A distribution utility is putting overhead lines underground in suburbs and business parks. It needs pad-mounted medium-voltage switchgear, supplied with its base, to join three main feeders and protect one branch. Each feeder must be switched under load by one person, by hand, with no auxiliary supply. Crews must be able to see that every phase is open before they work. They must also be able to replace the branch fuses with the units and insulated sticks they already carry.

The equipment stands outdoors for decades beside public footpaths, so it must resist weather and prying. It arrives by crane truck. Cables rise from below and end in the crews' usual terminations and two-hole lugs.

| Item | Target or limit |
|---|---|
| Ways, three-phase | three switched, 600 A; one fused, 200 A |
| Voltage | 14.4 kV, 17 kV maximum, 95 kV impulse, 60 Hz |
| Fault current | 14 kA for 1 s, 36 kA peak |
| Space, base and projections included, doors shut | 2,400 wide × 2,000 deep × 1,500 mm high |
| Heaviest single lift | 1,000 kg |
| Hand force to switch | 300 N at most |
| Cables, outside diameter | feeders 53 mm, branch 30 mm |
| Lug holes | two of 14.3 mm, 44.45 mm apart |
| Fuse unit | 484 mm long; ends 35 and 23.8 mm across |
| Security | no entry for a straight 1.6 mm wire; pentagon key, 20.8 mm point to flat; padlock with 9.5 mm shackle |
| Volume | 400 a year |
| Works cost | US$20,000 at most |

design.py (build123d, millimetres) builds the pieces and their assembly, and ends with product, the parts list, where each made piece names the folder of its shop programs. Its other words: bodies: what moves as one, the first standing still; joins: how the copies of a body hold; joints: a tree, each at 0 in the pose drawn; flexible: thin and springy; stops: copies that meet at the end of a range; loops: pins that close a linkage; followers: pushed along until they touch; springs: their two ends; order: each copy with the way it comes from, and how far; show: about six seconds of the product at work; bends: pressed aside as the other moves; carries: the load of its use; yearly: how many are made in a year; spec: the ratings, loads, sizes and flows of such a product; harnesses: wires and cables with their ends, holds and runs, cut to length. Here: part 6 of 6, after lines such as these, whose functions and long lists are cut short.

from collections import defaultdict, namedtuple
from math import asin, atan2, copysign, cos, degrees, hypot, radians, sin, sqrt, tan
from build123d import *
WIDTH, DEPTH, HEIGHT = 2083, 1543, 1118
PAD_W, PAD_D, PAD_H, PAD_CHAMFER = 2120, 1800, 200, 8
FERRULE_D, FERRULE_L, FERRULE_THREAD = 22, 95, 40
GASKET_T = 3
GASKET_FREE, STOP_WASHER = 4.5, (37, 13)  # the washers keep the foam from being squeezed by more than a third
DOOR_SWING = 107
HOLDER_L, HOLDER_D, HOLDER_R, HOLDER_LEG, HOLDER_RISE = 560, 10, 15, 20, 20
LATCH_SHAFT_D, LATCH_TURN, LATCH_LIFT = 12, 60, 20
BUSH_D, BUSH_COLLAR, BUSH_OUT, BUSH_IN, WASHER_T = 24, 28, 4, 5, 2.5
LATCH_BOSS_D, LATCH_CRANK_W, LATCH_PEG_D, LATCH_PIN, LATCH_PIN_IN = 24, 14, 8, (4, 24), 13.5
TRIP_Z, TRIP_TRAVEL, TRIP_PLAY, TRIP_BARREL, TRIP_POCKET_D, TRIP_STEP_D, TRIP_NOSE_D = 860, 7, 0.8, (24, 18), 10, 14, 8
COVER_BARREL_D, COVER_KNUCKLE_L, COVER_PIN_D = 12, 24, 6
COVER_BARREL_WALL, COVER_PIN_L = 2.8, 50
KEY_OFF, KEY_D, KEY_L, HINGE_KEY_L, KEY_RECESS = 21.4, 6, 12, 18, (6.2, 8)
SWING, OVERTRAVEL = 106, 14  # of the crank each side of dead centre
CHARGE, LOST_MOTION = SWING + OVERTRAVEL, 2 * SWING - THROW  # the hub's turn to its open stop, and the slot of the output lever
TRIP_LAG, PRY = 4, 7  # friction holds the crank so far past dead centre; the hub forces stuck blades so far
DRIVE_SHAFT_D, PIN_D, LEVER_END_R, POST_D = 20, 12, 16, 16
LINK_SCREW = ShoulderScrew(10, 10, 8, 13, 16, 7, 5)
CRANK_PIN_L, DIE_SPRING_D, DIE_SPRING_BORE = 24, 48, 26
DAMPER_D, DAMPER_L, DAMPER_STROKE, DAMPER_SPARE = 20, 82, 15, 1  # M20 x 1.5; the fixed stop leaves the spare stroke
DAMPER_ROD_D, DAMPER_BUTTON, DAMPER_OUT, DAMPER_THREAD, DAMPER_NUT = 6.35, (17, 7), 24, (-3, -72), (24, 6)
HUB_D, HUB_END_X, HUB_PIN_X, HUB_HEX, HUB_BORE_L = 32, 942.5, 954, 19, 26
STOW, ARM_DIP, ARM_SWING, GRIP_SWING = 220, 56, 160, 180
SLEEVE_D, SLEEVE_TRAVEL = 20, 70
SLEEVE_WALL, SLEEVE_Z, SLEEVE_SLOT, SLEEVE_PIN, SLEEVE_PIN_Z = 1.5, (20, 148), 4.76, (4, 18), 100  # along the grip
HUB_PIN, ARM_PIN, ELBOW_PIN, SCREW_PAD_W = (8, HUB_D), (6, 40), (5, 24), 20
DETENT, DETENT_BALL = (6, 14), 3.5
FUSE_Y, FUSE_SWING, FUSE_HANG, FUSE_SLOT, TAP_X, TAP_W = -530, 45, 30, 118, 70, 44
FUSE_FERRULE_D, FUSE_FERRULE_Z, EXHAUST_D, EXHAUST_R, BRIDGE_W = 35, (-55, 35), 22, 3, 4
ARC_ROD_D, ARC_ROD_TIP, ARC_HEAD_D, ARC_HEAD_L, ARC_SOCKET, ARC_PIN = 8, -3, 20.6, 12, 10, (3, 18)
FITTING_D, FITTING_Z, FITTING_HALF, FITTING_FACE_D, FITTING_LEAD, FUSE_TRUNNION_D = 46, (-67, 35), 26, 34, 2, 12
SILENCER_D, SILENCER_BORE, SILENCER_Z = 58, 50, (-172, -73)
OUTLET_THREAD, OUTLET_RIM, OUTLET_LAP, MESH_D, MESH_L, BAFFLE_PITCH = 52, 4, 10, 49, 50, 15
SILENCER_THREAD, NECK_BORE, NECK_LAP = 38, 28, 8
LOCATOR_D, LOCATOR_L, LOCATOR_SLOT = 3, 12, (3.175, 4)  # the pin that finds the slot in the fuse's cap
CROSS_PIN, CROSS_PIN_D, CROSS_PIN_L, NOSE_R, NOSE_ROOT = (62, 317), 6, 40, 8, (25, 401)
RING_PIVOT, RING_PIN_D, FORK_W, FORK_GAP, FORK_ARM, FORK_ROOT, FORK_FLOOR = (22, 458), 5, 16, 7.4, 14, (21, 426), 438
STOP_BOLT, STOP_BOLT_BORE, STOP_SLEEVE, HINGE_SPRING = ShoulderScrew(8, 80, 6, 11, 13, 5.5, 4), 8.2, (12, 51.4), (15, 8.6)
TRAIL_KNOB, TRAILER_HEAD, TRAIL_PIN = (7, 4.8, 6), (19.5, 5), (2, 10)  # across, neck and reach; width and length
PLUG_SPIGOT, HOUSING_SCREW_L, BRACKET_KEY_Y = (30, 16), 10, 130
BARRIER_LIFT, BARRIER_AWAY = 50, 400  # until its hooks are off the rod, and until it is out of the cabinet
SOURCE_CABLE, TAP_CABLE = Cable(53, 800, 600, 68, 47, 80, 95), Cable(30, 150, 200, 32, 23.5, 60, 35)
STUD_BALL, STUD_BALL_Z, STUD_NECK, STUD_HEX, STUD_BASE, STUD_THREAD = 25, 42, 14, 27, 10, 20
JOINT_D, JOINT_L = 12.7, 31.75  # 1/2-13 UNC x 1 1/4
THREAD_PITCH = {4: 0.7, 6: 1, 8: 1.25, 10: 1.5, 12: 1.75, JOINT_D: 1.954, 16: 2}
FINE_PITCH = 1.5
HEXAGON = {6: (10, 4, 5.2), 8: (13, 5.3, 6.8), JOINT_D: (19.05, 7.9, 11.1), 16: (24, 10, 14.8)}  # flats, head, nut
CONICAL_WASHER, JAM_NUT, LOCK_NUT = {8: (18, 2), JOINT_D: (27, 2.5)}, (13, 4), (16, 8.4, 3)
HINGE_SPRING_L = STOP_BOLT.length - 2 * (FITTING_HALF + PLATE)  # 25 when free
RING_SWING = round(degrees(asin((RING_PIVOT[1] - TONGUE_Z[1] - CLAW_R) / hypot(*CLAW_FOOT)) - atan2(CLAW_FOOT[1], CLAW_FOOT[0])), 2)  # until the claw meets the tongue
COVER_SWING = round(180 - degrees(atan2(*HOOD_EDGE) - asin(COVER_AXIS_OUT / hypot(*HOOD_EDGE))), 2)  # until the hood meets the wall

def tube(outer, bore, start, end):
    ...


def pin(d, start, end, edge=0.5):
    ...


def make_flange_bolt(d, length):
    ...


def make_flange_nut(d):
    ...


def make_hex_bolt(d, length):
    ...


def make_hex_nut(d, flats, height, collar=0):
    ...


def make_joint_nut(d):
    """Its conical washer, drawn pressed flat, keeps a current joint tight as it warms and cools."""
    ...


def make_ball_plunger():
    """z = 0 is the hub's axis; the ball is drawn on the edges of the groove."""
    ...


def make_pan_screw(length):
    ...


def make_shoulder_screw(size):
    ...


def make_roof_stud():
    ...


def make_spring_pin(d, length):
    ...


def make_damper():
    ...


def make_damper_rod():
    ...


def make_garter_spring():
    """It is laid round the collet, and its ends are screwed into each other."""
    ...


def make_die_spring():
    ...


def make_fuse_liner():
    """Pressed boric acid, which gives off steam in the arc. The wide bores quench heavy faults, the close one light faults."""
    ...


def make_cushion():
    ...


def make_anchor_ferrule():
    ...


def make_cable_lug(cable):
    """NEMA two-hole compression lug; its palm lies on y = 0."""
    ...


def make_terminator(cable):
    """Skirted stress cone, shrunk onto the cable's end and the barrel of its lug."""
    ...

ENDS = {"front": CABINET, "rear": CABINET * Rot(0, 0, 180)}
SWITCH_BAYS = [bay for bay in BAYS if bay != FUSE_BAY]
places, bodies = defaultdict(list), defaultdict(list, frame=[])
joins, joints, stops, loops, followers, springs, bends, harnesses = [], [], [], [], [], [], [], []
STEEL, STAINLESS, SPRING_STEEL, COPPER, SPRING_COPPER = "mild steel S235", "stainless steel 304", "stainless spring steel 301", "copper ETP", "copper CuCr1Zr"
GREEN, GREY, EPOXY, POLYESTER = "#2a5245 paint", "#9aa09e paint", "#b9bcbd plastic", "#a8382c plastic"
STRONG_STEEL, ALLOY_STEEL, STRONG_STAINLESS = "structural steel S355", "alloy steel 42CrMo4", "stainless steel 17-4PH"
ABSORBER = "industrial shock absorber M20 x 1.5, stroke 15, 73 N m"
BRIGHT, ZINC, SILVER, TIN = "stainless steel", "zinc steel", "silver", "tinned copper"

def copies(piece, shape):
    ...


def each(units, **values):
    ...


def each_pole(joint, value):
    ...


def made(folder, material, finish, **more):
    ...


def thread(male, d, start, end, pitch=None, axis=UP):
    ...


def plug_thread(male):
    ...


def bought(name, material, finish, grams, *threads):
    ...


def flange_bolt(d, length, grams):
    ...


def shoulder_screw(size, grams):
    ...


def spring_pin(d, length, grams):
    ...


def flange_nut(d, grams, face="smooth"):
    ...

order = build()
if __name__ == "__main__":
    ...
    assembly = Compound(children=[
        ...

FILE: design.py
        *copies("Bolt M6x12", make_flange_bolt(6, 12)),  # Bolt M6x12
        *copies("Bolt M6x16", make_flange_bolt(6, 16)),  # Bolt M6x16
        *copies("Bolt M6x25", make_flange_bolt(6, 25)),  # Bolt M6x25
        *copies("Bolt M8x16", make_flange_bolt(8, 16)),  # Bolt M8x16
        *copies("Bolt M8x25", make_flange_bolt(8, 25)),  # Bolt M8x25
        *copies("Bolt M10x20", make_flange_bolt(10, 20)),  # Bolt M10x20
        *copies("Bolt M10x25", make_flange_bolt(10, 25)),  # Bolt M10x25
        *copies("Bolt M10x30", make_flange_bolt(10, 30)),  # Bolt M10x30
        *copies("Joint bolt", make_flange_bolt(JOINT_D, JOINT_L)),  # Joint bolt
        *copies("Joint nut", make_joint_nut(JOINT_D)),  # Joint nut
        *copies("Finger nut", make_joint_nut(8)),  # Finger nut
        *copies("Cable lug", make_cable_lug(SOURCE_CABLE)),  # Cable lug
        *copies("Tap lug", make_cable_lug(TAP_CABLE)),  # Tap lug
        *copies("Terminator", make_terminator(SOURCE_CABLE)),  # Terminator
        *copies("Tap terminator", make_terminator(TAP_CABLE)),  # Tap terminator
        *copies("Nut M10", make_flange_nut(10)),  # Nut M10
        *copies("Nut M6", make_flange_nut(6)),  # Nut M6
        *copies("Roof nut", make_flange_nut(8)),  # Roof nut
        *copies("Spring pin 2x10", make_spring_pin(*TRAIL_PIN)),  # Spring pin 2x10
        *copies("Spring pin 3x18", make_spring_pin(*ARC_PIN)),  # Spring pin 3x18
        *copies("Spring pin 4x18", make_spring_pin(*SLEEVE_PIN)),  # Spring pin 4x18
        *copies("Spring pin 4x24", make_spring_pin(*LATCH_PIN)),  # Spring pin 4x24
        *copies("Spring pin 5x24", make_spring_pin(*ELBOW_PIN)),  # Spring pin 5x24
        *copies("Spring pin 6x40", make_spring_pin(*ARM_PIN)),  # Spring pin 6x40
        *copies("Spring pin 8x32", make_spring_pin(*HUB_PIN)),  # Spring pin 8x32
        *copies("Key pin", make_spring_pin(KEY_D, KEY_L)),  # Key pin
        *copies("Hinge key", make_spring_pin(KEY_D, HINGE_KEY_L)),  # Hinge key
        *copies("Ring pin", make_spring_pin(RING_PIN_D, FORK_W)),  # Ring pin
        *copies("Locating pin", make_spring_pin(LOCATOR_D, LOCATOR_L)),  # Locating pin
        *copies("Crank pin", pin(PIN_D, 0, CRANK_PIN_L)),  # Crank pin
        *copies("Cross pin", pin(CROSS_PIN_D, 0, CROSS_PIN_L)),  # Cross pin
        *copies("Cover pin", pin(COVER_PIN_D, 0, COVER_PIN_L)),  # Cover pin
        *copies("Stop bolt", make_shoulder_screw(STOP_BOLT)),  # Stop bolt
        *copies("Lifting bolt", make_hex_bolt(16, 30)),  # Lifting bolt
        *copies("Lock nut", make_hex_nut(HOLDER_D, *LOCK_NUT)),  # Lock nut
        *copies("Jam nut", make_hex_nut(LINK_SCREW.thread, *JAM_NUT)),  # Jam nut
        *copies("Damper nut", make_hex_nut(DAMPER_D, *DAMPER_NUT)),  # Damper nut
        *copies("Damper", make_damper()),  # Damper
        *copies("Damper rod", make_damper_rod()),  # Damper rod
        *copies("Ball plunger", make_ball_plunger()),  # Ball plunger
        *copies("Leaf screw", make_pan_screw(6)),  # Leaf screw
        *copies("Housing screw", make_pan_screw(HOUSING_SCREW_L)),  # Housing screw
        *copies("Thrust washer", tube(24, 13, 0, WASHER_T)),  # Thrust washer
        *copies("Stop washer", tube(*STOP_WASHER, 0, GASKET_T)),  # Stop washer
        *copies("Nylon bolt", make_hex_bolt(6, 20)),  # Nylon bolt
        *copies("Long nylon bolt", make_hex_bolt(6, 25)),  # Long nylon bolt
        *copies("Shoulder screw", make_shoulder_screw(LINK_SCREW)),  # Shoulder screw
        *copies("Roof stud", make_roof_stud()),  # Roof stud
        *copies("Die spring", make_die_spring()),  # Die spring
        *copies("Hinge spring", tube(*HINGE_SPRING, 0, HINGE_SPRING_L)),  # Hinge spring
        *copies("Garter spring", make_garter_spring()),  # Garter spring
        *copies("Mesh pad", pin(MESH_D, 0, MESH_L, 1)),  # Mesh pad
        *copies("Fuse liner", make_fuse_liner()),  # Fuse liner
        *copies("Cushion", make_cushion()),  # Cushion
        *copies("Anchor ferrule", make_anchor_ferrule()),  # Anchor ferrule
    ])

product = {
    "name": "Pad-mounted medium-voltage switchgear",
    "yearly": 400,
    "pieces": {
        "Pad": made("pad", "concrete", "#c2c3c1 concrete"),
        "Long bar": made("long_bar", STRONG_STEEL, "steel"),
        "Cross bar": made("cross_bar", STRONG_STEEL, "steel"),
        "Sill gasket": made("sill_gasket", "foam", "black rubber"),
        "Wall gasket": made("wall_gasket", "foam", "black rubber"),
        "Right wall": made("right_wall", STEEL, GREEN),
        "Left wall": made("left_wall", STEEL, GREEN),
        "Sill": made("sill", STEEL, GREEN),
        "Header": made("header", STEEL, GREEN),
        "Mullion": made("mullion", STEEL, GREEN),
        "Partition": made("partition", STEEL, GREEN),
        "Barrier post": made("barrier_post", STEEL, GREEN),
        "Cable rack": made("cable_rack", STEEL, GREEN),
        "Bus beam": made("bus_beam", STEEL, GREEN),
        "Lifting boss": made("lifting_boss", STEEL, GREEN),
        "Lifting tab": made("lifting_tab", STEEL, GREEN),
        "Roof": made("roof", STEEL, GREEN),
        "Roof rib": made("roof_rib", STEEL, GREEN),
        "Stud plate": made("stud_plate", STEEL, GREEN),
        "Right door": made("right_door", STEEL, GREEN),
        "Left door": made("left_door", STEEL, GREEN),
        "Latch hood": made("latch_hood", STEEL, GREEN),
        "Hood post": made("hood_post", STEEL, GREEN),
        "Holder lug": made("holder_lug", STEEL, GREEN),
        "Holder track": made("holder_track", STEEL, GREEN),
        "Lock tab": made("lock_tab", STEEL, GREEN),
        "Spring seat": made("spring_seat", STEEL, GREEN),
        "Keeper": made("keeper", STEEL, ZINC),
        "Pocket": made("pocket", STEEL, GREEN),
        "Left pocket": made("left_pocket", STEEL, GREEN),
        "Cover": made("cover", STEEL, GREEN),
        "Cover hood": made("cover_hood", STEEL, GREEN),
        "Door leaf": made("door_leaf", STAINLESS, GREEN),
        "Jamb leaf": made("jamb_leaf", STAINLESS, GREEN),
        "Cover barrel": made("cover_barrel", STAINLESS, GREEN),
        "Cover knuckle": made("cover_knuckle", STAINLESS, GREEN),
        "Staple": made("staple", STAINLESS, GREEN),
        "Latch bush": made("latch_bush", STAINLESS, GREEN),
        "Guide post": made("guide_post", STAINLESS, GREEN),
        "Trip barrel": made("trip_barrel", STAINLESS, GREEN),
        "Frame bracket": made("frame_bracket", STEEL, GREEN),
        "Ground pad": made("ground_pad", STAINLESS, BRIGHT),
        "Earth boss": made("earth_boss", STAINLESS, BRIGHT),
        "Hinge pin": made("hinge_pin", STAINLESS, BRIGHT),
        "Holder rod": made("holder_rod", STAINLESS, BRIGHT),
        "Latch shaft": made("latch_shaft", STRONG_STAINLESS, BRIGHT),
        "Lock arm": made("lock_arm", STRONG_STAINLESS, BRIGHT),
        "Latch crank": made("latch_crank", STRONG_STAINLESS, BRIGHT),
        "Hub": made("hub", STAINLESS, BRIGHT),
        "Handle socket": made("handle_socket", STAINLESS, BRIGHT),
        "Handle arm": made("handle_arm", STRONG_STAINLESS, BRIGHT),
        "Handle grip": made("handle_grip", STRONG_STAINLESS, BRIGHT),
        "Warning label": made("warning_label", "polyester film", "white plastic"),
        "Danger sign": made("danger_sign", "polyester film", "white plastic"),
        "Cover label": made("cover_label", "polyester film", "white plastic"),
        "Rating plate": made("rating_plate", "aluminium 5052-H32", "aluminium"),
        "Position plate": made("position_plate", "aluminium 5052-H32", "aluminium"),
        "Position flag": made("position_flag", "aluminium 5052-H32", "aluminium"),
        "Latch bar": made("latch_bar", STRONG_STEEL, ZINC),
        "Outer plate": made("outer_plate", STEEL, ZINC),
        "Drive shaft": made("drive_shaft", STRONG_STEEL, ZINC),
        "Driver": made("driver", STRONG_STEEL, ZINC),
        "Pry pin": made("pry_pin", STEEL, ZINC),
        "Output lever": made("output_lever", ALLOY_STEEL, ZINC),
        "Crank cheek": made("crank_cheek", ALLOY_STEEL, ZINC),
        "Link": made("link", STEEL, ZINC),
        "Hub lever": made("hub_lever", STRONG_STEEL, ZINC),
        "Axle": made("axle", "steel C45", ZINC),
        "Spring rod": made("spring_rod", "steel C45", ZINC),
        "Trunnion": made("trunnion", "steel C45", ZINC),
        "Journal": made("journal", ALLOY_STEEL, ZINC),
        "Frame channel": made("frame_channel", STEEL, GREY),
        "Frame plate": made("frame_plate", STEEL, GREY),
        "Mechanism plate": made("mechanism_plate", STEEL, GREY),
        "Stop post": made("stop_post", STEEL, GREY),
        "Stop block": made("stop_block", STEEL, GREY),
        "Barrier clip": made("barrier_clip", STEEL, GREY),
        "Insulator": made("insulator", "cast epoxy", EPOXY),
        "Insert": made("insert", "brass C360", "brass"),
        "Contact finger": made("contact_finger", SPRING_COPPER, SILVER),
        "Arcing finger": made("arcing_finger", SPRING_COPPER, SILVER),
        "Left arcing finger": made("left_arcing_finger", SPRING_COPPER, SILVER),
        "Fuse finger": made("fuse_finger", COPPER, SILVER),
        "Arc cheek": made("arc_cheek", "melamine", "white plastic"),
        "Left arc cheek": made("left_arc_cheek", "melamine", "white plastic"),
        "Ground stud": made("ground_stud", "brass C360", "brass", threads=[thread(True, 10, -3, -STUD_THREAD)]),
        "Cleat": made("cleat", "aluminium 5052-H32", "aluminium"),
        "Tap cleat": made("tap_cleat", "aluminium 5052-H32", "aluminium"),
        "Switch shaft": made("switch_shaft", "cast epoxy", EPOXY),
        "Trip plunger": made("trip_plunger", "brass C360", "brass"),
        "Fuse cap": made("fuse_cap", "brass C360", "brass"),
        "Interrupter contact": made("interrupter_contact", "brass C360", SILVER, threads=[plug_thread(True)]),
        "Muffler": made("muffler", "brass C360", "brass", threads=[plug_thread(False)]),
        "Shaft bearing": made("shaft_bearing", "phosphor bronze", "bronze"),
        "Drive bush": made("drive_bush", "phosphor bronze", "bronze"),
        "Blade": made("blade", COPPER, SILVER),
        "Arcing rod": made("arcing_rod", COPPER, SILVER),
        "Rod head": made("rod_head", "aluminium 6061-T6", "red anodised aluminium"),
        "Interrupter rod": made("interrupter_rod", COPPER, SILVER),
        "Fuse hinge": made("fuse_hinge", COPPER, SILVER),
        "Stop sleeve": made("stop_sleeve", "brass C360", "brass"),
        "Contact collet": made("contact_collet", SPRING_COPPER, SILVER),
        "Switch pad": made("switch_pad", COPPER, SILVER),
        "Arcing tip": made("arcing_tip", "tungsten-copper contact", SILVER),
        "Switch terminal": made("switch_terminal", COPPER, SILVER),
        "Fuse pad": made("fuse_pad", COPPER, SILVER),
        "Fuse terminal": made("fuse_terminal", COPPER, SILVER),
        "Silencer": made("silencer", COPPER, "copper", threads=[thread(False, OUTLET_THREAD, SILENCER_Z[0], SILENCER_Z[0] + OUTLET_LAP, FINE_PITCH)]),
        "Silencer neck": made("silencer_neck", "brass C360", "brass", threads=[thread(True, SILENCER_THREAD, FUSE_FERRULE_Z[0], FITTING_Z[0], FINE_PITCH)]),
        "Silencer cap": made("silencer_cap", "brass C360", "brass", threads=[thread(True, OUTLET_THREAD, OUTLET_LAP, 0, FINE_PITCH)]),
        "Baffle": made("baffle", COPPER, "copper"),
        "Fuse ferrule": made("fuse_ferrule", COPPER, "copper"),
        "Spring casing": made("spring_casing", COPPER, "copper"),
        "Interrupter bracket": made("interrupter_bracket", COPPER, SILVER),
        "Bus link": made("bus_link", COPPER, "copper"),
        "Inner tie": made("inner_tie", COPPER, "copper"),
        "Middle tie": made("middle_tie", COPPER, "copper"),
        "Outer tie": made("outer_tie", COPPER, "copper"),
        "Ground bar": made("ground_bar", COPPER, TIN),
        "Earth strap": made("earth_strap", COPPER, TIN),
        "Lower fitting": made("lower_fitting", "brass CC754S", SILVER, threads=[thread(False, SILENCER_THREAD, FITTING_Z[0], FUSE_FERRULE_Z[0], FINE_PITCH)]),
        "Upper fitting": made("upper_fitting", "brass CC754S", SILVER),
        "Pull ring": made("pull_ring", "brass C260", "brass"),
        "Fuse tube": made("fuse_tube", "filament-wound GRP", EPOXY),
        "Fuse element": made("fuse_element", "fine silver", SILVER),
        "Strain wire": made("strain_wire", "nichrome", BRIGHT),
        "Interrupter housing": made("interrupter_housing", "PC V0", "grey plastic"),
        "Interrupter liner": made("interrupter_liner", "melamine", "white plastic"),
        "Trailer": made("trailer", "acetal (POM)", "white plastic"),
        "Bus barrier": made("bus_barrier", "GPO-3 laminate", POLYESTER),
        "Phase barrier": made("phase_barrier", "GPO-3 laminate", POLYESTER),
        "End barrier": made("end_barrier", "GPO-3 laminate", POLYESTER),
        "Tap barrier": made("tap_barrier", "GPO-3 laminate", POLYESTER),
        "Spreader": made("spreader", "GPO-3 laminate", POLYESTER),
        "Switch barrier": made("switch_barrier", "GPO-3 laminate", POLYESTER),
        "Fuse barrier": made("fuse_barrier", "GPO-3 laminate", POLYESTER),
        "Hanger rod": made("hanger_rod", "pultruded GRP", POLYESTER),
        "Barrier rail": made("barrier_rail", "pultruded GRP", POLYESTER),
        "Barrier hook": made("barrier_hook", "pultruded GRP", POLYESTER),
        "Barrier grip": made("barrier_grip", "pultruded GRP", POLYESTER),
        "Window": made("window", "PC", "clear"),
        "Sight glass": made("sight_glass", "PC", "clear"),
        "Latch spring": made("latch_spring", STAINLESS, BRIGHT),
        "Trip spring": made("trip_spring", STAINLESS, BRIGHT),
        "Fuse spring": made("fuse_spring", SPRING_STEEL, BRIGHT),
        "Reset spring": made("reset_spring", SPRING_STEEL, BRIGHT),
        "Arc wiper": made("arc_wiper", "rubber EPDM", "grey rubber", flexible=True),
        "Cover catch": made("cover_catch", SPRING_STEEL, BRIGHT, flexible=True),
        "Latch leaf": made("latch_leaf", "phosphor bronze", "bronze", flexible=True),
        "Arcing contact": made("arcing_contact", "phosphor bronze", SILVER, flexible=True),
        "Backing spring": made("backing_spring", SPRING_STEEL, BRIGHT),
        "Axle bush": made("axle_bush", "phosphor bronze", "bronze"),
        "Handle sleeve": made("handle_sleeve", STAINLESS, BRIGHT),
        "Drive pin": made("drive_pin", ALLOY_STEEL, ZINC),
        "Partition spacer": made("partition_spacer", "pultruded GRP", POLYESTER),
        "Fuse window": made("fuse_window", "PC", "clear"),
        "Anchor bolt": flange_bolt(12, 40, 57),
        "Bolt M6x12": flange_bolt(6, 12, 7),
        "Bolt M6x16": flange_bolt(6, 16, 7.8),
        "Bolt M6x25": flange_bolt(6, 25, 9.5),
        "Bolt M8x16": flange_bolt(8, 16, 15.5),
        "Bolt M8x25": flange_bolt(8, 25, 18.8),
        "Bolt M10x20": flange_bolt(10, 20, 27.6),
        "Bolt M10x25": flange_bolt(10, 25, 30.5),
        "Bolt M10x30": flange_bolt(10, 30, 33.5),
        "Joint bolt": bought("hex flange bolt 1/2-13 UNC x 1 1/4, stainless, IFI 111", STAINLESS, BRIGHT, 63, thread(True, JOINT_D, -2 * THREAD_PITCH[JOINT_D], -JOINT_L)),
        "Joint nut": bought("hexagon nut 1/2-13 UNC, stainless, waxed, with captive conical washer", STAINLESS, BRIGHT, 27, thread(False, JOINT_D, 0, CONICAL_WASHER[JOINT_D][1] + HEXAGON[JOINT_D][2])),
        "Finger nut": bought("hexagon nut M8, class 8, zinc plated, with captive conical washer DIN 6796", "steel, class 8", ZINC, 8.3, thread(False, 8, 0, CONICAL_WASHER[8][1] + HEXAGON[8][2])),
        "Cable lug": bought("compression lug 800 mm2, NEMA two-hole", COPPER, TIN, 880),
        "Tap lug": bought("compression lug 150 mm2, NEMA two-hole", COPPER, TIN, 230),
        "Terminator": bought("cold-shrink termination 15 kV, skirted, for 800 mm2", "silicone", "grey rubber", 275),
        "Tap terminator": bought("cold-shrink termination 15 kV, skirted, for 150 mm2", "silicone", "grey rubber", 165),
        "Nut M10": flange_nut(10, 13),
        "Nut M6": flange_nut(6, 3.8),
        "Roof nut": flange_nut(8, 7.9, "serrated"),
        "Spring pin 2x10": spring_pin(*TRAIL_PIN, 0.15),
        "Spring pin 3x18": spring_pin(*ARC_PIN, 0.6),
        "Spring pin 4x18": spring_pin(*SLEEVE_PIN, 1.1),
        "Spring pin 4x24": spring_pin(*LATCH_PIN, 1.4),
        "Spring pin 5x24": spring_pin(*ELBOW_PIN, 2.2),
        "Spring pin 6x40": spring_pin(*ARM_PIN, 5.3),
        "Spring pin 8x32": spring_pin(*HUB_PIN, 9.4),
        "Key pin": spring_pin(KEY_D, KEY_L, 1.6),
        "Hinge key": spring_pin(KEY_D, HINGE_KEY_L, 2.4),
        "Ring pin": spring_pin(RING_PIN_D, FORK_W, 1.5),
        "Locating pin": spring_pin(LOCATOR_D, LOCATOR_L, 0.4),
        "Crank pin": bought("hardened dowel pin 12 m6 x 24, steel, ISO 8734", "hardened steel, 60 HRC", "ground steel", 21.3),
        "Cross pin": {"bought": "ISO2338 6x40"},
        "Cover pin": {"bought": "ISO2338 6x50", "material": STAINLESS, "finish": BRIGHT},
        "Stop bolt": shoulder_screw(STOP_BOLT, 31),
        "Lifting bolt": {"bought": "ISO4017 M16x30", "material": STAINLESS, "finish": BRIGHT},
        "Lock nut": {"bought": "ISO7040 M10"},
        "Jam nut": {"bought": "ISO4035 M8"},

        "Damper nut": bought("hex lock nut M20 x 1.5, 24 across flats, 6 high", "steel", "blackened steel", 9, thread(False, DAMPER_D, 0, DAMPER_NUT[1], FINE_PITCH)),
        "Damper": bought(ABSORBER, "steel", "blackened steel", 150, thread(True, DAMPER_D, *DAMPER_THREAD, FINE_PITCH)),
        "Damper rod": bought(ABSORBER, "hardened steel", "chrome", 19),
        "Ball plunger": bought("ball plunger M6 x 14, slot, stainless, 7 to 14 N", STAINLESS, BRIGHT, 2.5, thread(True, DETENT[0], HUB_HEX / 2 + 1, HUB_HEX / 2 + DETENT[1])),
        "Leaf screw": {"bought": "ISO7045 M4x6"},
        "Housing screw": {"bought": "ISO7045 M4x10"},
        "Thrust washer": {"bought": "ISO7089 M12", "material": "brass C260", "finish": "brass"},  # goes through the door's welding and coating
        "Stop washer": bought("large washer ISO 7093 M12, 37 x 3, zinc plated", STEEL, ZINC, 22.2),
        "Nylon bolt": bought("nylon hexagon bolt M6 x 20", "PA6", "white plastic", 1, thread(True, 6, 0, -20)),
        "Long nylon bolt": bought("nylon hexagon bolt M6 x 25", "PA6", "white plastic", 1.2, thread(True, 6, 0, -25)),
        "Shoulder screw": shoulder_screw(LINK_SCREW, 20.4),
        "Roof stud": bought("weld stud M8 x 20, ISO 13918 PT, steel 4.8, copper plated", STEEL, "copper plated steel", 6.6, thread(True, 8, 2, 20)),
        "Die spring": bought("die spring light duty, ISO 10243, hole 50, rod 25, 178 long, 52 N/mm", "spring steel", "green paint", 720),
        "Hinge spring": bought("die spring light duty, ISO 10243, hole 16, rod 8, 25 long, 23.4 N/mm", "spring steel", "green paint", 8),
        "Garter spring": bought("garter spring, stainless, wire 0.6, coil 2.8, 7 inside, 25 N of tension at 9.8", SPRING_STEEL, BRIGHT, 0.8) | {"flexible": True},
        "Mesh pad": bought("knitted copper mesh filter pad 49 x 50, 75% open", COPPER, "copper", 210),
        "Fuse liner": bought("boric acid liner 23.9 x 205 for a power fuse, pressed from powder to the drawing", "boric acid", "white plastic", 98),
        "Cushion": {"bought": "FOOT 12x6"},
        "Anchor ferrule": bought("cast-in anchor ferrule M12 x 95, with cross hole", STEEL, ZINC, 230, thread(False, 12, 0, -FERRULE_THREAD)),
    },
    "bodies": bodies,
    "joins": joins,
    "joints": joints,
    "stops": stops,
    "loops": loops,
    "followers": followers,
    "springs": springs,
    "bends": bends,
    # Supplies: the three switch bays take 14.4 kV, 600 A from the network; the fuse bay feeds a 200 A tap. Each phase is one cable
    # from the duct to its terminal, with its screen on the earth bar. Each bar has a conductor to the earth electrode, for 14 kA
    # over 1 s, a strap to its frame and a lead to its door. Switching is by hand: there is no low-voltage circuit.
    "harnesses": harnesses,
    "order": order,
    "show": [
        {"move": each(ENDS, latch=LATCH_TURN), "seconds": 0.4},
        {"move": each(ENDS, right_door=DOOR_SWING), "seconds": 1},
        {"move": each(ENDS, left_door=DOOR_SWING, trip=TRIP_TRAVEL) | each(SWITCH_BAYS, cover=COVER_SWING), "seconds": 1},
        {"move": each(SWITCH_BAYS, handle=90), "seconds": 0.4},
        {"move": each(SWITCH_BAYS, grip=GRIP_SWING), "seconds": 0.4},
        {"move": each(SWITCH_BAYS, handle=ARM_SWING) | each_pole("fuse barrier", BARRIER_AWAY), "seconds": 0.4},
        {"move": each(SWITCH_BAYS, sleeve=SLEEVE_TRAVEL), "seconds": 0.2},
        {"move": each(SWITCH_BAYS, switch_hub=SWING + TRIP_LAG, switch_crank=0), "seconds": 0.8},
        {"move": each(SWITCH_BAYS, switch_hub=SWING + TRIP_LAG, switch_crank=SWING - TRIP_LAG) | each_pole("pull ring", RING_SWING), "seconds": 0.2},
        {"move": each(SWITCH_BAYS, switch_hub=CHARGE, switch_crank=SWING - OVERTRAVEL) | each_pole("fuse", FUSE_SWING), "seconds": 0.4},
        {"move": each(SWITCH_BAYS, switch_hub=SWING, switch_crank=SWING) | each_pole("fuse", 0), "seconds": 0.4},
        {"move": each(SWITCH_BAYS, switch_hub=-TRIP_LAG, switch_crank=SWING) | each_pole("pull ring", 0), "seconds": 0.8},
        {"move": each(SWITCH_BAYS, switch_hub=-TRIP_LAG, switch_crank=TRIP_LAG), "seconds": 0.2},
        {"move": each(SWITCH_BAYS, switch_hub=0, switch_crank=0), "seconds": 0.2},
    ],
    "carries": [{"on": ["Roof-1"], "newtons": 1000}],  # a person on the roof
    "spec": {
        "size": [PAD_W, PAD_D, PAD_H + GASKET_T + HEIGHT],
        "grams": 1700000,
        "volts": 14400, "amps": 600, "hz": 60, "ka": 14, "bil_kv": 95, "watts_lost": 330, "cooling": "AN",
        "work": [{"drive": "front latch", "by": "hand", "out": "front latch bar", "travel": LATCH_LIFT}],
        "loads": [  # a fault of 36 kA peak on an outer pole, and half the cabinet on a lifting boss
            {"on": "Switch pad-1", "newtons": 450, "way": [-1, 0, 0]},
            {"on": "Switch terminal-1", "newtons": 450, "way": [-1, 0, 0]},
            {"on": "Lifting boss-1", "newtons": 4000, "way": [0, 0, 1]},
        ],
        "mates": [["Switch terminal-1", "NEMA pad 2"], ["Fuse terminal-1", "NEMA pad 2"], ["Cable lug-1", "NEMA lug 2"]],
    },
}
